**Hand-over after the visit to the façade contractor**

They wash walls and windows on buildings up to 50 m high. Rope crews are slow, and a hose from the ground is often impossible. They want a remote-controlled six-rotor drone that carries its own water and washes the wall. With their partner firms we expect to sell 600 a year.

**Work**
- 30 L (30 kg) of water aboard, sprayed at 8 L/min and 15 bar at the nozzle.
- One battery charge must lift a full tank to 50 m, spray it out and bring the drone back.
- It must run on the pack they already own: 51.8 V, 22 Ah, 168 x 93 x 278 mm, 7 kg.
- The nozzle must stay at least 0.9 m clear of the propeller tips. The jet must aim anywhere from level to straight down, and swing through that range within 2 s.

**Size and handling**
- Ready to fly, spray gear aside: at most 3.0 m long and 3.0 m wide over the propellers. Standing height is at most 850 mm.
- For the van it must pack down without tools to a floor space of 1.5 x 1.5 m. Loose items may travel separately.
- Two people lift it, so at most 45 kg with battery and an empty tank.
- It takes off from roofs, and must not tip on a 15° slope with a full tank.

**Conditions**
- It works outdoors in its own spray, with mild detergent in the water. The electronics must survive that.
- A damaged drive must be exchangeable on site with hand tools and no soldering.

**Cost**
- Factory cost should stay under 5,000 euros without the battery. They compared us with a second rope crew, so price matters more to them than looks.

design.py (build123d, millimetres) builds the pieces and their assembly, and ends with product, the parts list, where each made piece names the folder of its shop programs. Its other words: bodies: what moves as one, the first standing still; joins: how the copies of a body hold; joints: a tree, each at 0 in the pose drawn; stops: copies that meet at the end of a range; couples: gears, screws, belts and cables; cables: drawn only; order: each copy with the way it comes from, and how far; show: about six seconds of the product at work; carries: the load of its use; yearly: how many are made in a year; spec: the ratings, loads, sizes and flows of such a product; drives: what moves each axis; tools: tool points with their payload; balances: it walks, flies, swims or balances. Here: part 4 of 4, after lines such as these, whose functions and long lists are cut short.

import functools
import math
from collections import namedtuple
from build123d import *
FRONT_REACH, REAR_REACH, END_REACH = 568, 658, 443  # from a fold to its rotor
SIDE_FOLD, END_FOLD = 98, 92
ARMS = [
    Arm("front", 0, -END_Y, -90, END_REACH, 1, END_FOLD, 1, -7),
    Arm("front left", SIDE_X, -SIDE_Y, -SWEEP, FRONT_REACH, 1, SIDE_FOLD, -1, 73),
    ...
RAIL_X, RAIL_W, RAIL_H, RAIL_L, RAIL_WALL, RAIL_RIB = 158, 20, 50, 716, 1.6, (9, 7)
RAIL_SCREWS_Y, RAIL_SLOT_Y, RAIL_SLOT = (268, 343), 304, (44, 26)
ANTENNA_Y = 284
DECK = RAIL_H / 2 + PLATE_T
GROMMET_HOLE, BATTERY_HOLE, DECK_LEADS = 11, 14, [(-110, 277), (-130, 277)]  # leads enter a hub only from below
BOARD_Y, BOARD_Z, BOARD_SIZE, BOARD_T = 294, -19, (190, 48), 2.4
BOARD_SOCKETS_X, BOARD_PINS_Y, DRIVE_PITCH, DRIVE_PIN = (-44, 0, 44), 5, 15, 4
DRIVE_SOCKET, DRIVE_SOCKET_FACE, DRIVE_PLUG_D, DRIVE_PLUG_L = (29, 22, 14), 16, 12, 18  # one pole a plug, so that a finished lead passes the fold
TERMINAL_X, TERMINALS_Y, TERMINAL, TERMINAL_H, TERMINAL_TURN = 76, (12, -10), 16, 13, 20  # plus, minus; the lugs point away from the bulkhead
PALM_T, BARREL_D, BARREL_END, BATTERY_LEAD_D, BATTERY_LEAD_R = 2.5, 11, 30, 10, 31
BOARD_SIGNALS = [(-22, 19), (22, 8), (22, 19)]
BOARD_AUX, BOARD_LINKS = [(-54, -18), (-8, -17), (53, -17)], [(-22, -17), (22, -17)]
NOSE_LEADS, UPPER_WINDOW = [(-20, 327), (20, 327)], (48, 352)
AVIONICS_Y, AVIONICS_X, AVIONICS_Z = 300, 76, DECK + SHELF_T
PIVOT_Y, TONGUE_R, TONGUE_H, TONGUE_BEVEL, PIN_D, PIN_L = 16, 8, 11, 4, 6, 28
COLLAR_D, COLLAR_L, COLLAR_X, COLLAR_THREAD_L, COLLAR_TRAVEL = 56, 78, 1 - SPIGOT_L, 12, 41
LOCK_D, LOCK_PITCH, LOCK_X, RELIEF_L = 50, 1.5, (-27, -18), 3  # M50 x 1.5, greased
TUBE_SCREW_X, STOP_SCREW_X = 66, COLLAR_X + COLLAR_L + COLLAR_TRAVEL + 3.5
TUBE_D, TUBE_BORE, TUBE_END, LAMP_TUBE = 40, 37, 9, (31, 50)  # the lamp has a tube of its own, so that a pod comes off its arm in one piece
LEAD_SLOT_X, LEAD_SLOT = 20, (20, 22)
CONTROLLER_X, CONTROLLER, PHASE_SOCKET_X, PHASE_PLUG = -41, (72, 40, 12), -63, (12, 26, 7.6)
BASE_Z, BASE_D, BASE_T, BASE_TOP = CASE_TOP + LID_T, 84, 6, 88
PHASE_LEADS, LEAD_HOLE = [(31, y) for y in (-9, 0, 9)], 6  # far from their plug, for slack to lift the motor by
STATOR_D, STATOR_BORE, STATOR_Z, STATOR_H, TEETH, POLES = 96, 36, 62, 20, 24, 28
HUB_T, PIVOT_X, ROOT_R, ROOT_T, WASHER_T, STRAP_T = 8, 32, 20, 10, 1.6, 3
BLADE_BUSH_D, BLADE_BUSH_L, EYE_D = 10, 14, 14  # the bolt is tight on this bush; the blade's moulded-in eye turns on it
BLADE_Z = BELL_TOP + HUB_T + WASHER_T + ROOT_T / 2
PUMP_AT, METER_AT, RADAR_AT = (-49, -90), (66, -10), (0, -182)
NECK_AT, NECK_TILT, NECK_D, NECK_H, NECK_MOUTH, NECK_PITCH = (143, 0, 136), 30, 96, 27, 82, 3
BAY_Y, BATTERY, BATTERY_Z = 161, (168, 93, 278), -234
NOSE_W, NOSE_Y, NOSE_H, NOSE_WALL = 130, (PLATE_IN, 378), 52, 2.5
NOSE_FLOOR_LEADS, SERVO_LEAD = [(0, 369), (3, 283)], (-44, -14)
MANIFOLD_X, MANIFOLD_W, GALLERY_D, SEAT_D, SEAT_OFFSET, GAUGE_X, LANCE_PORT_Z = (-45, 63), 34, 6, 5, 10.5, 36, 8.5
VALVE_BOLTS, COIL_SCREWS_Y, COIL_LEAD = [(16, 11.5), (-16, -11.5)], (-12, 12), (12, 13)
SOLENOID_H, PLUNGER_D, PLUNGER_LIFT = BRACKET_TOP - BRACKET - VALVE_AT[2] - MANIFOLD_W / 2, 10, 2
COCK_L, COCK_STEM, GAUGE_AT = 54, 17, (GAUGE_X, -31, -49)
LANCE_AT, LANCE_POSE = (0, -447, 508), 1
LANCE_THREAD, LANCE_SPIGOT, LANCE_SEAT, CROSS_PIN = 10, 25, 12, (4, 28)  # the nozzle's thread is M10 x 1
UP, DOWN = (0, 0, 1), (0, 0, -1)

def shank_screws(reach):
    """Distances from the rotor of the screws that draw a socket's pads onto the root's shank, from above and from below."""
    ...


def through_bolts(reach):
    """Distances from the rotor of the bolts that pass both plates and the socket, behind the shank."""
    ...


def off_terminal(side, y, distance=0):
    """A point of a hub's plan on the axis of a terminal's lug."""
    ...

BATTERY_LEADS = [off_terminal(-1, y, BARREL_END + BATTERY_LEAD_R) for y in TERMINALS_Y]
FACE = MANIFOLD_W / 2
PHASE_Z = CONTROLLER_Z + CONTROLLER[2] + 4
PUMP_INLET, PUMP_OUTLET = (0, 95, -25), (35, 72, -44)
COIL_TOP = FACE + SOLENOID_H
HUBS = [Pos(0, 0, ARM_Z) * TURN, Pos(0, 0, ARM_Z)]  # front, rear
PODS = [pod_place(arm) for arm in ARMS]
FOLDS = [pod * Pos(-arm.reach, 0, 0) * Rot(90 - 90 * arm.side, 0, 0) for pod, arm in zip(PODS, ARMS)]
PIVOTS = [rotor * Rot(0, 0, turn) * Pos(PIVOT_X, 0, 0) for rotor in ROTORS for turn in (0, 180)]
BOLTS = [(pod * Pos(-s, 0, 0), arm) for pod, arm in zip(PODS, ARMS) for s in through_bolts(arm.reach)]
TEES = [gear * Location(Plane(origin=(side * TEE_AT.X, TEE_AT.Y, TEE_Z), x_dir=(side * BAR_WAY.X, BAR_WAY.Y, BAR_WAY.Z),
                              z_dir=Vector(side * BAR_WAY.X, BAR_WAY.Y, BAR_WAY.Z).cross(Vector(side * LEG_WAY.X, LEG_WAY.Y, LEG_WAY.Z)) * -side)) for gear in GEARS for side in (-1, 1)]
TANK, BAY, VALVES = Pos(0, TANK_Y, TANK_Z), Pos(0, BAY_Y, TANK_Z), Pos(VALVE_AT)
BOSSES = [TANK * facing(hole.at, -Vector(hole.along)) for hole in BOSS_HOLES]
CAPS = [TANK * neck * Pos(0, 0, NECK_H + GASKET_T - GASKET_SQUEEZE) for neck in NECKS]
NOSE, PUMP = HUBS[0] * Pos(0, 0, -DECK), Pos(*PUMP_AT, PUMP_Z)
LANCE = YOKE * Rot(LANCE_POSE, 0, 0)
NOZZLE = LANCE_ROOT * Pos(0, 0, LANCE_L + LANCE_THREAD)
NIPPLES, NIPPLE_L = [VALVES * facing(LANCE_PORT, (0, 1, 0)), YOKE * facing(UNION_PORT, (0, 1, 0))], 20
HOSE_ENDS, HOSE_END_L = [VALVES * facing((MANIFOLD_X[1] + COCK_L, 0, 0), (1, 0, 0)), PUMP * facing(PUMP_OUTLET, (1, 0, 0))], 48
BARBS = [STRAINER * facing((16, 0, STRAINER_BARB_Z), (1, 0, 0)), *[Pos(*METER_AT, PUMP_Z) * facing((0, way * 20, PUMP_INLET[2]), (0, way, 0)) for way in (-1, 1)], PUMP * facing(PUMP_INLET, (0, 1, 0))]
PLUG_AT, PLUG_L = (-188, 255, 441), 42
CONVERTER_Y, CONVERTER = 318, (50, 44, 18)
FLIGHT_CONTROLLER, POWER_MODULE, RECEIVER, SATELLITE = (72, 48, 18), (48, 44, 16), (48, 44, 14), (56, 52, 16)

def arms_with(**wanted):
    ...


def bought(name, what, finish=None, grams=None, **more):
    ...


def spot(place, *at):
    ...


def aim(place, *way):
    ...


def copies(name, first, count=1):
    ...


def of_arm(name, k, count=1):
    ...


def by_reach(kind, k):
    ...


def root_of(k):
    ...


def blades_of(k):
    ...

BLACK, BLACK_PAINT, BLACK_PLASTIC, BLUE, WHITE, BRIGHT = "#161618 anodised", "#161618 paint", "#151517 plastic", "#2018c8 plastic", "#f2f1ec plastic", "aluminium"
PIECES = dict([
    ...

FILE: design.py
    bought("Shaft ring", "spacer ring 12 x 16 x 3", "stainless steel", 2), bought("Shaft washer", "washer ISO 7093 M5", "stainless steel", 1.5), bought("Clip washer", "thick washer DIN 7349 M5", "stainless steel", 2.4),
    bought("Blade washer", f"nylon washer 10.5 x 20 x {WASHER_T}", BLACK_PLASTIC, 0.4, material="PA6"),
    bought("Disc spring", "disc spring DIN 2093 C 20, 20 x 10.2 x 0.5, free height 1.15", "stainless steel", 0.9, material="stainless steel 301", flexible=True),
    bought("Blade eye", f"knurled bronze bush {BLADE_BUSH_D} x {EYE_D} x {ROOT_T}", "brass", 6.5, material="phosphor bronze"),  # its knurl is left out
    bought("Hinge pin", f"ISO2338 {PIN_D}x{PIN_L}"), bought("Cross pin", f"ISO2338 {CROSS_PIN[0]}x{CROSS_PIN[1]}"),
    bought("Standoff", "STANDOFF M3x9"), bought("Cover nut", "CLINCH M4"), bought("Strap stud", "STUD M5x16"), bought("Tray stud", "STUD M4x10"), bought("Strap nut", "DIN466 M5", BLACK_PAINT),
    *[bought(name, size, "stainless steel") for size, names in {
        "ISO7380 M3x6": ["Shelf screw"], "ISO7380 M3x8": ["Lid screw", "Holder screw"], "ISO7380 M4x6": ["Lock screw"], "ISO7380 M4x8": ["Cover screw", "Deck screw"], "ISO7380 M4x10": ["Coil screw", "Post screw", "End screw"],
        "ISO7380 M4x25": ["Deck bolt"], "ISO7380 M5x10": ["Plate screw", "Hanger screw"], "ISO7380 M5x12": ["Shaft screw", "Tank screw", "Clip screw"],
        "ISO7380 M5x35": ["Leg screw", "Liner screw"], "ISO7380 M4x30": ["Stay screw"], "ISO7380 M4x40": ["Runner bolt"], "ISO7380 M6x10": ["Socket screw"], "ISO7380 M6x12": ["Root screw"], "ISO7380 M6x16": ["Root bolt"],
        "ISO7380 M6x20": ["Yoke bolt"], "ISO7380 M6x25": ["Blade bolt"], "ISO7380 M6x65": ["Plate bolt"], "ISO7380 M8x12": ["Terminal screw"], "ISO4026 M4x4": ["Tube screw"],
        "ISO4762 M3x8": ["Board screw", "Camera screw"], "ISO4762 M3x50": ["Servo screw"], "ISO4762 M4x5": ["Stop screw"], "ISO4762 M4x10": ["Motor screw"], "ISO4762 M4x12": ["Tee screw"],
        "ISO4762 M4x14": ["Hub screw"], "ISO4762 M4x40": ["Valve bolt"], "ISO4762 M4x60": ["Nose screw", "Pump screw"], "ISO4762 M5x16": ["Pinch screw"], "ISO10642 M4x12": ["Case screw"],
        "ISO10511 M4": ["Tee nut", "Deck nut", "Runner nut", "Tray nut"], "ISO7040 M5": ["Leg nut"], "ISO7040 M6": ["Plate nut"]}.items() for name in names],
])

ON_ARM = {"Knuckle": 1, "Fold washer": 2, "Collar O-ring": 1, "Tube screw": 2, "Stop screw": 2, "Motor mount": 1, "Lamp tube": 1, "Phase plug": 1,
          "Lock screw": 4, "Pinch screw": 2, "Controller case": 1, "Case screw": 4, "Motor controller": 1, "Controller lid": 1, "Lid screw": 2,
          "Motor base": 1, "Motor screw": 4, "Lead bush": 3, "Stator": 1, "Outer ring": 2, "Bearing spacer": 1, "Lamp lens": 1, "Lamp board": 1}
ON_ROTOR = {"Inner ring": 2, "Inner spacer": 1, "Rotor shaft": 1, "Rotor bell": 1, "Magnet ring": 1, "Shaft ring": 1, "Shaft washer": 1, "Shaft screw": 1, "Blade hub": 1, "Hub screw": 4,
            "Blade bush": 2, "Blade washer": 2, "Disc spring": 2, "Blade strap": 1, "Blade bolt": 2}
BODIES = {"frame": ["Side rail-1"], "lance": ["Servo shaft-1", "Lance block-1", "Cross pin-1", "Trunnion-1", "Lance holder-1", "Lance guide-1", *copies("Holder screw", 0, 8),
                                       "Lance-1", "Lance plug-1", "Lance O-ring-1", "Thumb screw-1", "Lance end-1", "Nozzle-1", "Union stem-1"],
          "plunger": ["Valve plunger-1"], "cock": ["Cock plug-1"], "right cap": ["Tank cap-1", "Cap gasket-1", "Vent valve-1"], "left cap": ["Tank cap-2", "Cap gasket-2", "Vent valve-2"]}
JOINTS = [
    {"name": "lance pitch", "type": "hinge", "on": "frame", "moves": "lance", "at": list(LANCE_AT), "axis": [1, 0, 0], "range": [-LANCE_POSE, 90 - LANCE_POSE]},  # level to straight down, in flight
    {"name": "spray valve", "type": "slide", "on": "frame", "moves": "plunger", "at": spot(VALVES, 0, 0, FACE), "axis": UP, "range": [0, PLUNGER_LIFT]},
    {"name": "cock", "type": "hinge", "on": "frame", "moves": "cock", "at": spot(VALVES, MANIFOLD_X[1] + COCK_STEM, 0, 0), "axis": UP, "range": [0, 90], "holds_by": ["Cock plug-1", "Cock body-1"]},
    *[{"name": name, "type": "screw", "on": "frame", "moves": name, "at": spot(cap_at, 0, 0, 0), "axis": aim(cap_at, *UP), "pitch": NECK_PITCH, "range": [0, 360 * NECK_H / NECK_PITCH], "comes_out": True} for name, cap_at in zip(("right cap", "left cap"), CAPS)],
]
STOPS = [{"joint": "spray valve", "at": 0, "between": ["Valve plunger-1", "Manifold-1"]}, {"joint": "spray valve", "at": PLUNGER_LIFT, "between": ["Valve plunger-1", "Solenoid valve-1"]}]
DRIVES = [{"joint": "lance pitch", "by": ["Servo case-1", "Servo shaft-1"], "rated": 10, "peak": 20, "speed": 60, "brake": True},
          {"joint": "spray valve", "by": ["Solenoid valve-1", "Valve plunger-1"], "rated": 45, "peak": 60, "speed": 100}]
# Screws without a lock nut are set with thread locker, and threads that carry water with pipe sealant; neither is listed as a join
LOWER_PLATES = ["Lower plate-1", "Rear lower plate-1"]
JOINS = [
    *[[part, plate, "press"] for h, plate in enumerate(LOWER_PLATES) for part in (*of_arm("Standoff", h, 4), f"Clinch nut-{h + 1}")],
    *[[socket, f"Distribution board-{h + 1}", "solder"] for h in (0, 1) for socket in of_arm("Drive socket", h, 3)],
    *[[plug, f"Drive socket-{n + 1}", "press"] for n in range(6) for plug in of_arm("Drive plug", n, 2)],  # plugged in by hand
    *[[part, f"Distribution board-{h + 1}", "press"] for h in (0, 1) for part in of_arm("Terminal", h, 4)], *[[f"Terminal cap-{n}", f"Terminal-{n}", "press"] for n in range(1, 9)],
    *[[f"Cover gasket-{n}", f"Upper plate-{n}", "glue"] for n in (1, 2)], *[[f"Rail seal-{n + 1}", f"Side rail-{rail}", "glue"] for n, rail in enumerate((1, 2, 2, 1))],
    *[[f"Socket seal-{n + 1}", by_reach("socket", k), "glue"] for n, k in enumerate((1, 5, 4, 2))],
    *[[unit, "Avionics shelf-1", "glue"] for unit in ("Flight controller-1", "Power module-1", "Receiver-1")], ["Satellite receiver-1", "Avionics shelf-2", "glue"],
    ["Satellite receiver-2", "Flight controller-1", "glue"],  # on damping foam tape
    ["Converter-1", "Nose housing-1", "glue"], *[[nut, f"Upper plate-{h + 1}", "press"] for h in (0, 1) for nut in of_arm("Cover nut", h, 4)],
    *[[sleeve_copy, f"Leg-{h + 1}", "glue"] for h in (0, 1) for sleeve_copy in of_arm("Foot sleeve", h, 2)],
    *[[f"Tank insert-{n}", f"Tank boss-{n}", "press"] for n in range(1, 7)], *[[f"Cap gasket-{n}", f"Tank cap-{n}", "press"] for n in (1, 2)],
    *[[f"Hose clamp-{n + 1}", unit, "clamp"] for n, unit in enumerate(("Strainer-1", "Flow meter-1", "Flow meter-1", "Pump head-1"))],
    *[[end, "Lance-1", "glue"] for end in ("Lance plug-1", "Lance end-1")], ["Cross pin-1", "Lance block-1", "press"],
    *[[f"Strap stud-{n}", f"Battery hanger-{3 - n}", "press"] for n in (1, 2)], ["Battery pad-1", "Battery tray-1", "glue"],
    *[[stud, "Battery tray-1", "press"] for stud in copies("Tray stud", 0, 4)], ["Trunnion bush-1", "Lance yoke-1", "press"], ["Coil lead bush-1", "Valve bracket-1", "press"],
    *[[fitting, "Tank-1", "weld"] for fitting in ("Filler neck-1", "Filler neck-2", "Outlet boss-1", *copies("Tank boss", 0, 6))],  # spin-welded
    ["Gauge dial-1", "Gauge-1", "crimp"],
]
UNLOCKED = 360 * COLLAR_TRAVEL / LOCK_PITCH  # after seven turns the collar is off its thread, and is pulled back
STOW_SKEW = [8, 30, 0, 8, 5, 40]  # degrees by which the folded blades are turned off each arm, to clear the tank and each other


def stowed(k):
    """What is done before an arm folds: its blades are laid along it, and its collar is run back."""
    arm = ARMS[k]
    inward = (arm.heading + 90 + STOW_SKEW[k] * arm.side - arm.blades) * arm.spin % 360
    return {f"{arm.name} blade 1": 90, f"{arm.name} blade 2": -90, f"{arm.name} rotor": round(inward), f"{arm.name} lock.turn": UNLOCKED}


for k, arm in enumerate(ARMS):
    name, tube, n = arm.name, by_reach("tube", k), k + 1
    BODIES[f"{name} arm"] = [tube, *[copy for piece, count in ON_ARM.items() for copy in of_arm(piece, k, count)]]
    BODIES[f"{name} collar"] = [f"Lock collar-{n}"]
    BODIES[f"{name} rotor"] = [*[copy for piece, count in ON_ROTOR.items() for copy in of_arm(piece, k, count)], *of_arm("Blade washer", k + 6, 2)]
    first = {**stowed(k + 1), f"{ARMS[k + 1].name} fold": SIDE_FOLD} if arm.fold == END_FOLD else {}
    JOINTS += [
        {"name": f"{name} fold", "type": "hinge", "on": "frame", "moves": f"{name} arm", "at": spot(FOLDS[k], 0, PIVOT_Y, 0), "axis": [0, 0, arm.side], "range": [0, arm.fold], "after": {**first, **stowed(k)},
         "holds_by": [f"Fold washer-{2 * n}", root_of(k)]},
        {"name": f"{name} lock", "type": "turn-slide", "on": f"{name} arm", "moves": f"{name} collar", "at": spot(FOLDS[k], 0, 0, 0), "axis": aim(FOLDS[k], 1, 0, 0), "range": {"slide": [0, COLLAR_TRAVEL], "turn": [0, UNLOCKED]}},
        {"name": f"{name} rotor", "type": "hinge", "on": f"{name} arm", "moves": f"{name} rotor", "at": spot(PODS[k], 0, 0, STATOR_Z), "axis": [0, 0, arm.spin]},
    ]
    STOPS += [{"joint": f"{name} fold", "at": arm.fold, "between": [f"Knuckle-{n}", root_of(k)]}, {"joint": f"{name} lock.slide", "at": 0, "between": [f"Lock collar-{n}", f"Knuckle-{n}"]},
              {"joint": f"{name} lock.slide", "at": COLLAR_TRAVEL, "between": [f"Lock collar-{n}", f"Stop screw-{2 * n}"]}]
    DRIVES.append({"joint": f"{name} rotor", "by": [f"Stator-{n}", f"Magnet ring-{n}"], "rated": 5.2, "peak": 10.5, "speed": 31200})
    for j, blade in enumerate(blades_of(k)):
        BODIES[f"{name} blade {j + 1}"] = [blade, f"Blade eye-{2 * k + j + 1}"]
        JOINS.append([blade, f"Blade eye-{2 * k + j + 1}", "overmould"])
        JOINTS.append({"name": f"{name} blade {j + 1}", "type": "hinge", "on": f"{name} rotor", "moves": f"{name} blade {j + 1}", "at": spot(PIVOTS[2 * k + j], 0, 0, BLADE_Z), "axis": UP,
                       "range": [-90, 90], "holds_by": [f"Blade washer-{2 * k + j + 1}", blade]})
    JOINS += [[f"Hinge pin-{n}", root_of(k), "press"], [tube, f"Knuckle-{n}", "glue"], [tube, f"Motor mount-{n}", "clamp"], [f"Motor controller-{n}", f"Controller case-{n}", "glue"],
              [f"Stator-{n}", f"Motor base-{n}", "glue"], [f"Magnet ring-{n}", f"Rotor bell-{n}", "glue"], [f"Rotor shaft-{n}", f"Rotor bell-{n}", "press"],
              [f"Lamp lens-{n}", f"Lamp tube-{n}", "glue"], [f"Lamp board-{n}", f"Lamp lens-{n}", "glue"], [f"Phase plug-{n}", f"Motor controller-{n}", "press"],
              *[[part, f"Motor base-{n}", "press"] for part in (*of_arm("Outer ring", k, 2), *of_arm("Lead bush", k, 3))], *[[washer, f"Knuckle-{n}", "glue"] for washer in of_arm("Fold washer", k, 2)]]


# ---- Order of assembly

def put(names, way=UP, travel=80, **more):
    return {"put": [names] if isinstance(names, str) else list(names), "from": list(way), "travel": travel, **more}


def group(name, first, *steps):
    return {"group": name, "steps": [{"put": [first] if isinstance(first, str) else first}, *steps]}


LEFT, RIGHT, AHEAD, ASTERN = (1, 0, 0), (-1, 0, 0), (0, -1, 0), (0, 1, 0)
ORDER = [
    group("valve set", "Manifold-1", put("Relief valve-1", RIGHT), put(["Cock body-1", "Cock plug-1"], LEFT), put("Hose end-1", LEFT), put("Hose nipple-1", ASTERN), put(["Gauge-1", "Gauge dial-1"], AHEAD),
          put(["Solenoid valve-1", "Valve plunger-1"]), put(copies("Valve bolt", 0, 2), DOWN), put("Valve bracket-1"), put(copies("Coil screw", 0, 2), UP, 120), put("Coil lead bush-1", UP, 10)),
    group("nose", "Nose housing-1", put(["Camera-1", *copies("Camera lamp", 0, 2)], DOWN), put(copies("Camera screw", 0, 2)), put("Converter-1")),
    group("pump deck", "Pump plate-1", put(["Pump motor-1", "Pump head-1"], DOWN), put(copies("Pump screw", 0, 4), ASTERN), put(["Flow meter-1", "Radar-1"], DOWN), put(copies("Deck screw", 0, 8)),
          *[put(f"Hose clamp-{n + 1}", aim(BARBS[n], *UP), 20) for n in range(1, 4)], put("Hose end-2", LEFT, 12)),
    group("tank", "Tank-1", *[put(f"Filler neck-{n + 1}", aim(cap_at, *UP), 30) for n, cap_at in enumerate(CAPS)], put("Outlet boss-1", DOWN, 30),
          *[put(f"{part}-{n + 1}", aim(at, *UP), 30) for n, at in enumerate(BOSSES) for part in ("Tank boss", "Tank insert")], put("Outlet gasket-1", DOWN, 30),
          put(["Strainer-1", "Strainer nut-1", "Drain cap-1"], DOWN, 30), put("Hose clamp-1", aim(BARBS[0], *UP), 20)),
    group("battery bay", "Battery tray-1", put(copies("Tray stud", 0, 4)), put("Battery pad-1"),
          *[{"put": [f"Battery hanger-{n}"], "path": [[0, 0, -10], [side * 80, 0, 0]]} for n, side in ((1, 1), (2, -1))], put(copies("Tray nut", 0, 4), DOWN), put(copies("Strap stud", 0, 2), DOWN, 30)),
    group("lance", "Lance-1", put("Lance plug-1", aim(LANCE, *ASTERN), 40), put("Lance O-ring-1", aim(LANCE, *ASTERN), 10), put("Lance end-1", aim(LANCE, *AHEAD), 40)),
    group("lance holder", "Lance block-1", put("Lance holder-1", aim(LANCE, *AHEAD)), put("Lance guide-1", aim(LANCE, *AHEAD)), put(copies("Holder screw", 0, 4), RIGHT), put(copies("Holder screw", 4, 4), LEFT)),
    group("yoke", "Lance yoke-1", put("Trunnion bush-1", RIGHT, 10), put("@lance holder", DOWN), put("Trunnion-1", RIGHT), put(["Servo case-1", "Servo shaft-1"], LEFT), put(copies("Servo screw", 0, 4), LEFT),
          put("Cross pin-1", aim(LANCE, *DOWN)), put(["Union stem-1", "Union housing-1"], RIGHT), put("Union stay-1", DOWN, 30), put("Stay screw-1", RIGHT, 40)),
]
for h in (0, 1):
    ORDER += [
        group(f"board {h + 1}", f"Distribution board-{h + 1}", put([*of_arm("Drive socket", h, 3), *of_arm("Terminal", h, 4)])),
        group(f"upper plate {h + 1}", f"Upper plate-{h + 1}", put(of_arm("Cover nut", h, 4), DOWN, 10)),
        group(f"leg {h + 1}", f"Leg-{h + 1}", {"put": of_arm("Foot sleeve", h, 2), "along": f"Leg-{h + 1}"}),
        group(f"cap {h + 1}", f"Tank cap-{h + 1}", put(f"Cap gasket-{h + 1}", aim(CAPS[h], *DOWN)), put(f"Vent valve-{h + 1}", aim(CAPS[h], *UP), 20)),
    ]
for k in range(6):
    n, out, across, back = k + 1, aim(PODS[k], 1, 0, 0), aim(PODS[k], 0, 1, 0), aim(PODS[k], 0, -1, 0)
    (lower_out, upper_out), (lower_in, upper_in), locks = of_arm("Outer ring", k, 2), of_arm("Inner ring", k, 2), of_arm("Lock screw", k, 4)
    ORDER += [
        group(f"socket {n}", by_reach("socket", k), put(root_of(k), out)),
        group(f"knuckle {n}", f"Knuckle-{n}", put(f"Collar O-ring-{n}", out, 80), *[put(washer, aim(FOLDS[k], 0, 0, way), 20) for washer, way in zip(of_arm("Fold washer", k, 2), (-1, 1))]),
        group(f"bell {n}", f"Rotor bell-{n}", put(f"Rotor shaft-{n}"), put(f"Magnet ring-{n}", DOWN), put(f"Shaft ring-{n}", DOWN)),
        group(f"motor {n}", f"Motor base-{n}", put([upper_out, upper_in], DOWN), put(f"Bearing spacer-{n}", DOWN), put(f"Inner spacer-{n}", DOWN), put([lower_out, lower_in], DOWN), put(of_arm("Lead bush", k, 3), UP, 10),
              put(f"Stator-{n}"), put(f"@bell {n}"), put(f"Shaft washer-{n}", DOWN), put(f"Shaft screw-{n}", DOWN)),
        group(f"lamp {n}", f"Lamp lens-{n}", put(f"Lamp board-{n}", aim(PODS[k], -1, 0, 0), 30), put(f"Lamp tube-{n}", aim(PODS[k], -1, 0, 0), 30)),
        group(f"pod {n}", f"Motor mount-{n}", put(f"@lamp {n}", out, 30), put(locks[1], back, 20), put(locks[3], across, 20), put(f"Controller case-{n}"), put(of_arm("Case screw", k, 4)), put(f"Motor controller-{n}"),
              put(f"Phase plug-{n}", out, 15), put(f"Controller lid-{n}"), put(f"@motor {n}"), put(of_arm("Lid screw", k, 2)), put(of_arm("Motor screw", k, 4), DOWN, 20)),  # it is wired and run on the bench
        *[group(f"blade {2 * k + j + 1}", f"Blade eye-{2 * k + j + 1}", put(blade)) for j, blade in enumerate(blades_of(k))],
    ]
ORDER += [
    {"put": ["Lower plate-1"]}, put([*copies("Standoff", 0, 4), "Clinch nut-1"], DOWN), put(copies("Plate grommet", 0, 4), UP, 10),
    put(copies("Side rail", 0, 2)), put(copies("Edge trim", 0, 2), RIGHT, 10), put(copies("Edge trim", 2, 2), LEFT, 10),
    put(copies("Plate screw", 0, 4), DOWN, 20), put("Rear lower plate-1", DOWN), put(copies("Plate screw", 4, 4), DOWN, 20), put([*copies("Standoff", 4, 4), "Clinch nut-2"], DOWN), put(copies("Grommet", 0, 2), UP, 10),
    put(copies("Rail seal", 0, 4)), *[put(f"@socket {n}") for n in range(1, 7)], put(copies("Socket seal", 0, 4)), put(copies("Root screw", 0, 6), UP, 20), put([*copies("Root screw", 6, 6), *copies("Root bolt", 6, 4)], DOWN, 20),
    *[put(of_arm("Socket screw", 2 * j + (way > 0), 2), aim(PODS[k], 0, way, 0), 20) for j, k in enumerate(arms_with(reach=FRONT_REACH)) for way in (-1, 1)],
    put("@yoke", DOWN), put(copies("Yoke bolt", 0, 2), DOWN), put("@nose", DOWN), put("@valve set", DOWN), put(copies("Nose screw", 0, 4)),
    put("@board 1"), put("@board 2"), put(copies("Board screw", 0, 8)), put(copies("Cable lug", 0, 6)), put(copies("Terminal screw", 0, 6)), put(copies("Terminal cap", 0, 8)), put(copies("Bulkhead", 0, 2)),
    put(copies("Cover post", 0, 4)), put(copies("Post screw", 0, 4), DOWN, 20), put(copies("Socket sleeve", 0, len(BOLTS))),
    put("@upper plate 1"), put("@upper plate 2"), put([*copies("Plate screw", 8, 8), *copies("Post screw", 4, 4)]), put([*copies("Plate bolt", 0, len(BOLTS)), *copies("Root bolt", 0, 6)]), put(copies("Plate nut", 0, 6), DOWN, 30),
    put(copies("Rail sleeve", 0, 4), LEFT, 30), put(copies("Rail sleeve", 4, 4), RIGHT, 30), put(copies("Leg liner", 0, 4), DOWN),
    put(copies("Liner screw", 0, 4), LEFT, 40), put(copies("Liner screw", 4, 4), RIGHT, 40), put("@leg 1", DOWN), put("@leg 2", DOWN),
    put(copies("Leg screw", 0, 2), LEFT, 40), put(copies("Leg screw", 2, 2), RIGHT, 40), put(copies("Leg nut", 0, 2), RIGHT, 15), put(copies("Leg nut", 2, 2), LEFT, 15),
    put(copies("Crossbar", 0, 2), DOWN),
    *[step for t, tee_at in enumerate(TEES) for step in (put(f"Tee half-{2 * t + 1}", aim(tee_at, *UP), 30), put(f"Tee half-{2 * t + 2}", aim(tee_at, *DOWN), 30),
                                                         put(of_arm("Tee screw", t, 3), aim(tee_at, *UP), 30), put(of_arm("Tee nut", t, 3), aim(tee_at, *DOWN), 15))],
    put(copies("Runner", 0, 2), DOWN), put([*copies("Runner sleeve", 0, 4), *copies("Deck sleeve", 0, 4)], UP, 40), put(copies("Runner bolt", 0, 4), DOWN, 50), put(copies("Runner nut", 0, 4), UP, 15),
    put("@pump deck", UP, 100), put(copies("Deck bolt", 0, 4), UP, 40), put(copies("Deck nut", 0, 4), DOWN, 15),
    put("@tank", UP, 560), put(copies("Tank clip", 0, 4), DOWN, 30),
    put(copies("Clip washer", 4, 4), DOWN, 20), put(copies("Clip screw", 0, 4), DOWN, 20), *[step for n, way in ((0, LEFT), (2, RIGHT)) for step in (put(copies("Clip washer", n, 2), way, 10), put(copies("Tank screw", n, 2), way, 30))],
    put("@cap 1", aim(CAPS[0], *UP)), put("@cap 2", aim(CAPS[1], *UP)),
    put("@battery bay", UP, 320), put(copies("Hanger screw", 0, 4)),
]
for k, arm in enumerate(ARMS):
    n, out, across, back, locks = k + 1, aim(PODS[k], 1, 0, 0), aim(PODS[k], 0, 1, 0), aim(PODS[k], 0, -1, 0), of_arm("Lock screw", k, 4)
    ORDER += [
        put(f"@knuckle {n}", out, 30), put(f"Hinge pin-{n}", (0, 0, arm.side), 50), put(f"Lock collar-{n}", out, 140), put(by_reach("tube", k), out),
        *[put([f"Tube screw-{j}", f"Stop screw-{j}"], aim(FOLDS[k], 0, way, 0), 20) for j, way in ((2 * n - 1, -1), (2 * n, 1))],
        put(f"@pod {n}", out, 120), put(locks[0], back, 20), put(locks[2], across, 20), put(of_arm("Pinch screw", k, 2), back, 30),
    ]
ORDER += [  # each pod's leads, with their plugs on, are drawn through its arm one after the other, and plugged in through the hatch
    *[{"put": of_arm("Drive plug", h, 6), "path": [[0, way * 12, 0], [0, 0, 20], [0, -way * 32, 0], [0, 0, 60]]} for h, way in enumerate((-1, 1))],
    put(copies("Avionics shelf", 0, 2)), put(copies("Shelf screw", 0, 8)), put(copies("Cover gasket", 0, 2)),
    put(["Flight controller-1", "Power module-1", "Receiver-1", "Satellite receiver-1"]), put("Satellite receiver-2"), put("Antenna-1", DOWN, 30), put(["Front cover-1", "Rear cover-1"], UP, 200), put(copies("Cover screw", 0, 8)),
    put(copies("End screw", 0, 2), AHEAD, 30), put(copies("End screw", 2, 2), ASTERN, 30),
    put(copies("Blade hub", 0, 6)), put(copies("Hub screw", 0, 24)), put(copies("Blade bush", 0, 12)), put(copies("Blade washer", 0, 12)),
    *[put(f"@blade {n}") for n in range(1, 13)], put(copies("Blade washer", 12, 12)), put(copies("Disc spring", 0, 12)), put(copies("Blade strap", 0, 6)), put(copies("Blade bolt", 0, 12)),
    put("Hose nipple-2", ASTERN, 10), put("@lance", aim(LANCE, *AHEAD), 200), put("Thumb screw-1", aim(LANCE, *DOWN), 20), put("Nozzle-1", aim(LANCE, *AHEAD), 30),
    put("Battery-1", UP, 320), put("Battery strap-1"), put(copies("Strap nut", 0, 2)), put("Battery plug-1", RIGHT),
]


# ---- Electrics and hoses
# 51.8 V, 175 A in hover with a full tank, held to 400 A by the flight controller: battery (with its fuse) - anti-spark plug - rear board, by 25 mm2 silicone leads on 250 A terminals;
#   trunk in the left rail - front board, 16 mm2, half that current. Pulling the plug cuts all drives.
#   Each motor, 29 A in hover and 103 A at most: its controller (120 A), from a 120 A socket of its hub's board by two 10 AWG leads in the arm; three phase leads with a plug; a lamp lead, 12 V.
#   Pump, 9 A: its own driver, from a socket of the front board with a 15 A fuse. A lead from the flight controller starts it and sets its speed; it stops when the flow meter finds the tank dry.
# 5 V, 3 A: power module on the front board - flight controller - receiver, radar, flow meter and two satellite receivers, which stand 600 apart and give the heading without a compass.
#   Each motor's command and feedback: flight controller - front board - (signal trunk in the right rail - rear board) - signal lead in the arm. The handset's stop switch disarms all six.
# 24 V, 5 A: converter in the nose housing, commanded by CAN - servo (with its position sensor), solenoid valve, camera. A coaxial lead runs from the camera to the video link in the receiver.
# Both hubs take the same board; the rear one's auxiliary sockets are blanked.
# Each hub is a closed box: plates, rails, sockets, bulkhead and foam seals below, the cover's rib on its gasket above. The boards are lacquered, and their plugs are sealed.
#   Sealant in the box's corners and in the grommets, and the braided sleeve round the leads in each arm, are left out

WORLD = Pos()


def via(place, *points, body="frame"):
    return [[body, spot(place, *at), aim(place, *way)] for at, way in points]


def cable(d, colour, *runs):
    return {"d": d, "finish": f"{colour} rubber", "through": sum(runs, [])}


def arm_run(k, lateral, high, in_fold, in_slot):
    """A lead from the inner end of an arm's socket, past the bolts, through the fold, in slack waves along the tube and up to the controller."""
    arm, on_arm = ARMS[k], f"{ARMS[k].name} arm"
    bolts, waves = through_bolts(arm.reach)[::-1], range(135 - arm.reach, -70, 45)
    return [*via(PODS[k], *[((-s, lateral, high if j else high - 7 * (high == 0)), LEFT) for j, s in enumerate(bolts)], ((-shank_screws(arm.reach)[1], 0.8 * lateral, 0.8 * high), LEFT), ((-arm.reach - 14, *in_fold), LEFT)),
            *via(PODS[k], ((14 - arm.reach, *in_fold), LEFT), ((54 - arm.reach, in_slot, 9), LEFT), ((STOP_SCREW_X - arm.reach, in_slot, -4), LEFT), *[((x, in_slot, 9 - 18 * (j % 2)), LEFT) for j, x in enumerate(waves)],
                 ((0, in_slot, -8), LEFT), ((LEAD_SLOT_X + 2, in_slot, 13), UP), ((3, in_slot, 32), RIGHT), ((CONTROLLER_END, in_slot, 32), RIGHT), body=on_arm)]


def to_deck(x, unit_x, unit):
    """Up through a window of the upper plate and back to the plug face of a unit on it."""
    y = UPPER_WINDOW[1]
    return [((x, y - 12, 10), ASTERN), (((x + unit_x) / 2, y + 3, 23), UP), ((unit_x, y - 12, AVIONICS_Z + 8), AHEAD), ((unit_x, AVIONICS_Y + unit[1] / 2, AVIONICS_Z + 8), AHEAD)]


def on_board(at):
    return (at[0], BOARD_Y + at[1], BOARD_Z + BOARD_T), UP


def reverse(run):
    return [[body, at, [-v for v in way]] for body, at, way in run[::-1]]


def into_rail(side, high):
    return [((side * (RAIL_X - 24), RAIL_SLOT_Y + 10, high), (side, 0, 0)), ((side * RAIL_X, RAIL_SLOT_Y - 14, high), AHEAD)]


def from_lug(side, y, distance=0, z=0):
    turn = math.radians(TERMINAL_TURN)
    return (*off_terminal(side, y, BARREL_END + distance), BOARD_Z + BOARD_T + TERMINAL_H + BARREL_D / 2 + z), (side * math.cos(turn), math.sin(turn), 0)


def deck_lead(d, hole, shift, inside, *outside):
    """A lead from the front hub, down through its floor and past the tank to the pump deck."""
    x, y = hole[0] + shift[0], hole[1] + shift[1]
    return cable(d, "black", reverse(via(HUBS[0], ((x, y, -DECK - 20), UP), ((x, y, -4), UP), *inside)), via(WORLD, *outside))


CONTROLLER_END = CONTROLLER_X + CONTROLLER[0] / 2
PLUG_END = (BOARD_Y + BOARD_PINS_Y + DRIVE_SOCKET_FACE + DRIVE_PLUG_L, BOARD_Z + BOARD_T + DRIVE_SOCKET[2] / 2)
CABLES = []
for k, arm in enumerate(ARMS):
    hub_at, on_arm = HUBS[arm.y > 0], f"{arm.name} arm"
    side = round(math.copysign(bool(arm.x), arm.x * arm.y))
    socket_x, header, lateral = BOARD_SOCKETS_X[side + 1], BOARD_SIGNALS[side + 1], 9 if side > 0 else -9
    CABLES += [cable(5, colour, via(hub_at, ((socket_x - pole * DRIVE_PITCH / 2, *PLUG_END), ASTERN)), arm_run(k, pole * 8, 0, (pole * 3.2, -2), pole * 7)) for pole, colour in ((1, "red"), (-1, "black"))]
    CABLES += [
        cable(3, "grey", via(hub_at, on_board(header), ((header[0] + 5 * side - 6 * (side == 0), BOARD_Y + header[1] + 20, 6), ASTERN)), arm_run(k, lateral, 8, (0, 4), 2)),
        cable(3, "black", via(PODS[k], ((CONTROLLER_END, -2, 32), LEFT), ((17, -2, 19), DOWN), ((36, -2, 0), LEFT), ((LAMP_TUBE[1], -2, 0), LEFT), body=on_arm)),
        *[cable(4, "black", via(PODS[k], ((PHASE_SOCKET_X + PHASE_PLUG[0], y, PHASE_Z), LEFT), ((-8, 1.5 * y or 8.5, PHASE_Z - 1.5), LEFT), ((x - 13, y, 37.5), LEFT), ((x, y, BASE_Z + 0.5), UP), ((x, y, STATOR_Z - 3), UP), body=on_arm))
          for x, y in PHASE_LEADS],
    ]
for pole, colour, y, hole, straight in zip((1, -1), ("red", "black"), TERMINALS_Y, BATTERY_LEADS, (6, 18)):
    plug_y = PLUG_AT[1] + pole * 7
    ends = [via(hub_at, from_lug(side, y), from_lug(side, y, straight, (pole - 1) / 2), ((side * RAIL_X, 280 + pole * 4, pole * 4.3), AHEAD)) for hub_at, side in ((HUBS[1], 1), (HUBS[0], -1))]
    CABLES += [
        cable(8.5, colour, ends[0], reverse(ends[1])),
        cable(BATTERY_LEAD_D, "black", via(WORLD, ((-BATTERY[0] / 2, 191 + pole * 6, 603), RIGHT), ((-160, 198 + pole * 6, 596), (-8, 2, -3)), ((-196, 232 + pole * 7, 530), (0, 3, -9)), ((PLUG_AT[0], plug_y, PLUG_AT[2]), DOWN))),
        cable(BATTERY_LEAD_D, "black", via(WORLD, ((PLUG_AT[0], plug_y, PLUG_AT[2] - PLUG_L), DOWN), ((-156, plug_y + 5, 366), (9, 1, 0)), ((-124, plug_y + 10, 399), (0, 2, 9)), ((*hole, 508), UP)),
              via(HUBS[1], ((*hole, -DECK - 1), UP)), reverse(via(HUBS[1], from_lug(-1, y)))),
    ]
CONVERTER_TOP, NOSE_LOW = -DECK - NOSE_H + NOSE_WALL + CONVERTER[2], -DECK - NOSE_H
CABLES += [
    cable(5, "grey", via(HUBS[1], on_board(BOARD_LINKS[1]), ((-4, 284, 14), RIGHT), ((-90, 312, 16), RIGHT), *into_rail(-1, 0)),
          reverse(via(HUBS[0], on_board(BOARD_LINKS[0]), ((10, 284, 14), LEFT), ((90, 312, 14), LEFT), *into_rail(1, 0)))),
    cable(4, "grey", via(HUBS[1], on_board(BOARD_LINKS[0]), ((-28, 302, 16), ASTERN), *to_deck(-34, -24, SATELLITE))),
    cable(4, "grey", via(HUBS[0], on_board(BOARD_LINKS[1]), ((30, 302, 17), ASTERN), *to_deck(38, 30, FLIGHT_CONTROLLER))),
    cable(4, "red", via(HUBS[0], on_board(BOARD_AUX[1]), ((-32, 296, 8), (-3, 2, 0)), *to_deck(-60, -62, POWER_MODULE))),
    cable(3, "grey", via(HUBS[0], ((10, AVIONICS_Y + FLIGHT_CONTROLLER[1] / 2, AVIONICS_Z + 7), ASTERN), ((10, AVIONICS_Y + 37, AVIONICS_Z + 17.5), UP), ((10, AVIONICS_Y + SATELLITE[1] / 2, AVIONICS_Z + 28), AHEAD))),
    *[cable(2, colour, via(HUBS[0], *[((side * x, AVIONICS_Y + y, AVIONICS_Z + 7), (-side, 0, 0)) for x in (AVIONICS_X - RECEIVER[0] / 2, FLIGHT_CONTROLLER[0] / 2)]))
      for side in (-1, 1) for y, colour in ((-3, "red"), (0, "black"), (3, "grey"))],
    cable(2, "black", via(HUBS[0], ((RAIL_X, ANTENNA_Y, 9 - DECK), UP), ((RAIL_X - 2, ANTENNA_Y + 9, -9), ASTERN), ((RAIL_X - 14, RAIL_SLOT_Y, -8), RIGHT), ((100, 326, 4), RIGHT), *to_deck(68, 70, RECEIVER))),
    cable(2, "black", via(HUBS[0], ((1.6, NOSE_FLOOR_LEADS[0][1], NOSE_LOW), UP), ((1.6, NOSE_FLOOR_LEADS[0][1], NOSE_LOW + 5), UP), ((16, 346, -46), (2, -6, 2)), ((NOSE_LEADS[1][0] + 2.9, NOSE_LEADS[1][1], -32), UP),
                          ((NOSE_LEADS[1][0] + 2.9, NOSE_LEADS[1][1], -8), UP), ((38, 330, 8), LEFT), *to_deck(54, 60, RECEIVER))),
    cable(4, "red", via(HUBS[0], on_board(BOARD_AUX[2]), ((40, 300, 8), (-2, 3, 0)), *[((NOSE_LEADS[1][0] - 1, NOSE_LEADS[1][1], z), DOWN) for z in (-16, CONVERTER_TOP)])),
    cable(3, "grey", via(HUBS[0], ((*NOSE_LEADS[0], CONVERTER_TOP), UP), ((*NOSE_LEADS[0], -12), UP), *to_deck(-31, -24, FLIGHT_CONTROLLER))),
    cable(3, "black", via(HUBS[0], *[((-1, NOSE_FLOOR_LEADS[0][1], NOSE_LOW + z), UP) for z in (0, 3)], ((-1, 357, NOSE_LOW + 14), AHEAD), ((-1, CONVERTER_Y + CONVERTER[1] / 2, NOSE_LOW + 14), AHEAD))),
    cable(4, "black", via(HUBS[0], ((SERVO_LEAD[0], 399, SERVO_LEAD[1] - DECK), AHEAD), ((SERVO_LEAD[0], 374, SERVO_LEAD[1] - DECK), AHEAD), ((-28, 359, -44), LEFT), ((-13, 345, -45), AHEAD), ((-13, 331, CONVERTER_TOP), DOWN))),
    cable(3, "black", via(HUBS[0], ((3, CONVERTER_Y - CONVERTER[1] / 2, NOSE_LOW + 15), AHEAD), ((*NOSE_FLOOR_LEADS[1], NOSE_LOW + 2), DOWN), ((*NOSE_FLOOR_LEADS[1], NOSE_LOW - 8), DOWN)),
          via(VALVES, ((*COIL_LEAD, COIL_TOP + 10), DOWN), ((*COIL_LEAD, COIL_TOP), DOWN))),
    deck_lead(6, DECK_LEADS[0], (0, 0), [((-84, 276, 18), LEFT), (on_board(BOARD_AUX[0])[0], DOWN)], ((66, -246, 280), DOWN), ((30, -240, 180), RIGHT), ((PUMP_AT[0], -180, 170), ASTERN), ((PUMP_AT[0], PUMP_AT[1] - 45, 170), ASTERN)),
    *[deck_lead(3, DECK_LEADS[1], shift, [((-116, 292 + 2 * j, 17), (1, 1, 0)), ((-88, 314 + 3 * j, 18), LEFT), *to_deck(-44 - 4 * j, unit_x, FLIGHT_CONTROLLER)], ((70 + 4 * j, -238, 280), DOWN), *last)
      for j, (shift, unit_x, last) in enumerate((
          ((1.8, 0), -18, [((34, -232, 186), RIGHT), ((PUMP_AT[0] + 10, -180, 176), ASTERN), ((PUMP_AT[0] + 10, PUMP_AT[1] - 45, 176), ASTERN)]),  # the pump's command
          ((-0.9, -1.6), -29, [((68, -238, 218), DOWN), ((54, -214, 204), ASTERN), ((RADAR_AT[0] + 35, RADAR_AT[1] - 14, 204), RIGHT)]),
          ((-0.9, 1.6), -33, [((74, -238, 218), DOWN), ((74, -214, 204), ASTERN), ((METER_AT[0] + 8, METER_AT[1] - 20, 204), ASTERN)])))],
    # suction hoses: strainer to flow meter, and on to the pump; pressure hoses, 40 bar: the loop from pump to cock, and manifold to rotary union
    cable(11, "black", via(BARBS[0], ((0, 0, 14), UP)), via(BARBS[1], ((0, 0, 18), DOWN), ((0, 0, 14), DOWN))),
    cable(11, "black", via(BARBS[2], ((0, 0, 14), UP)), via(PUMP, ((58, PUMP_INLET[1] + 68, PUMP_INLET[2]), RIGHT)), via(BARBS[3], ((0, 0, 14), DOWN))),
    cable(11, "black", via(HOSE_ENDS[1], ((0, 0, HOSE_END_L), UP)),
          via(WORLD, ((72, -56, 169), AHEAD), ((84, -190, 166), (3, -9, -2)), ((165, -262, 112), (8, -3, -4)), ((262, -292, 96), (9, -2, 3)), ((318, -322, 185), UP), ((255, -327, 272), (-8, 0, 4))),
          via(HOSE_ENDS[0], ((0, 0, HOSE_END_L), DOWN))),
    cable(9, "black", via(NIPPLES[0], ((0, 0, NIPPLE_L), UP)), via(WORLD, ((6, -244, 316), (7, 2, 6)), ((30, -236, 380), UP), ((-12, -236, 490), RIGHT), ((-45, -238, 498), RIGHT), ((-77, -270, 502), AHEAD)),
          via(NIPPLES[1], ((0, 0, NIPPLE_L), DOWN))),
]

SPIN = [f"{arm.name} rotor" for arm in ARMS]
STOWED = {joint: value for k in range(len(ARMS)) for joint, value in stowed(k).items()}
product = {
    "name": "Six-rotor building washing drone",
    "yearly": 600,
    "pieces": PIECES,
    "bodies": BODIES,
    "joins": JOINS,
    "joints": JOINTS,
    "stops": STOPS,
    "couples": [{"follows": f"{arm.name} lock.slide", "drive": f"{arm.name} lock.turn", "ratio": LOCK_PITCH / 360, "between": [f"Lock collar-{k + 1}", root_of(k)]} for k, arm in enumerate(ARMS)],
    "drives": DRIVES,
    "tools": [{"on": "Tank-1", "at": spot(TANK, 0, 0, -120), "payload_kg": 30}, {"on": "Nozzle-1", "at": spot(NOZZLE, 0, 0, 22), "payload_kg": 0.1}],  # the water in the tank, and in the lance
    "balances": True,
    "cables": CABLES,
    "order": ORDER,
    "show": [
        {"move": dict.fromkeys(SPIN, 360), "seconds": 0.7},
        {"move": {**dict.fromkeys(SPIN, 720), "spray valve": PLUNGER_LIFT}, "seconds": 0.4, "steady": True},
        {"move": {**dict.fromkeys(SPIN, 1800), "lance pitch": 12}, "seconds": 1.2, "steady": True},
        {"move": {**dict.fromkeys(SPIN, 2880), "lance pitch": 0}, "seconds": 1.2, "steady": True},
        {"move": {**{joint: 3240 + STOWED[joint] for joint in SPIN}, "spray valve": 0}, "seconds": 0.8},
        {"move": {joint: value for joint, value in STOWED.items() if joint not in SPIN}, "seconds": 0.6},
        *[{"move": {f"{arm.name} fold": arm.fold for arm in ARMS if arm.reach == reach}, "seconds": 0.6} for reach in (REAR_REACH, FRONT_REACH, END_REACH)],
    ],
    "carries": [{"on": ["Tank-1"], "newtons": 295}],
    "spec": {
        "grams": 34200,
        "volts": 51.8, "watts": 9000,  # hover with a full tank
        "loads": [{"on": "Motor base-3", "newtons": 260, "way": UP}, {"in": "Manifold-1", "bar": 22}],  # full thrust on the longest arm; the relief valve's setting
        "flows": [{"of": "water", "bar": 18, "in": spot(VALVES, MANIFOLD_X[1] + COCK_L + 44, 0, 0), "out": spot(NIPPLES[0], 0, 0, NIPPLE_L - 3), "open": {"spray valve": PLUNGER_LIFT}, "shut": {"spray valve": 0}, "bore": 4},
                  {"of": "water", "bar": 18, "in": spot(NIPPLES[1], 0, 0, NIPPLE_L - 3), "out": spot(NOZZLE, 0, 0, 14), "bore": 4}],
    },
}
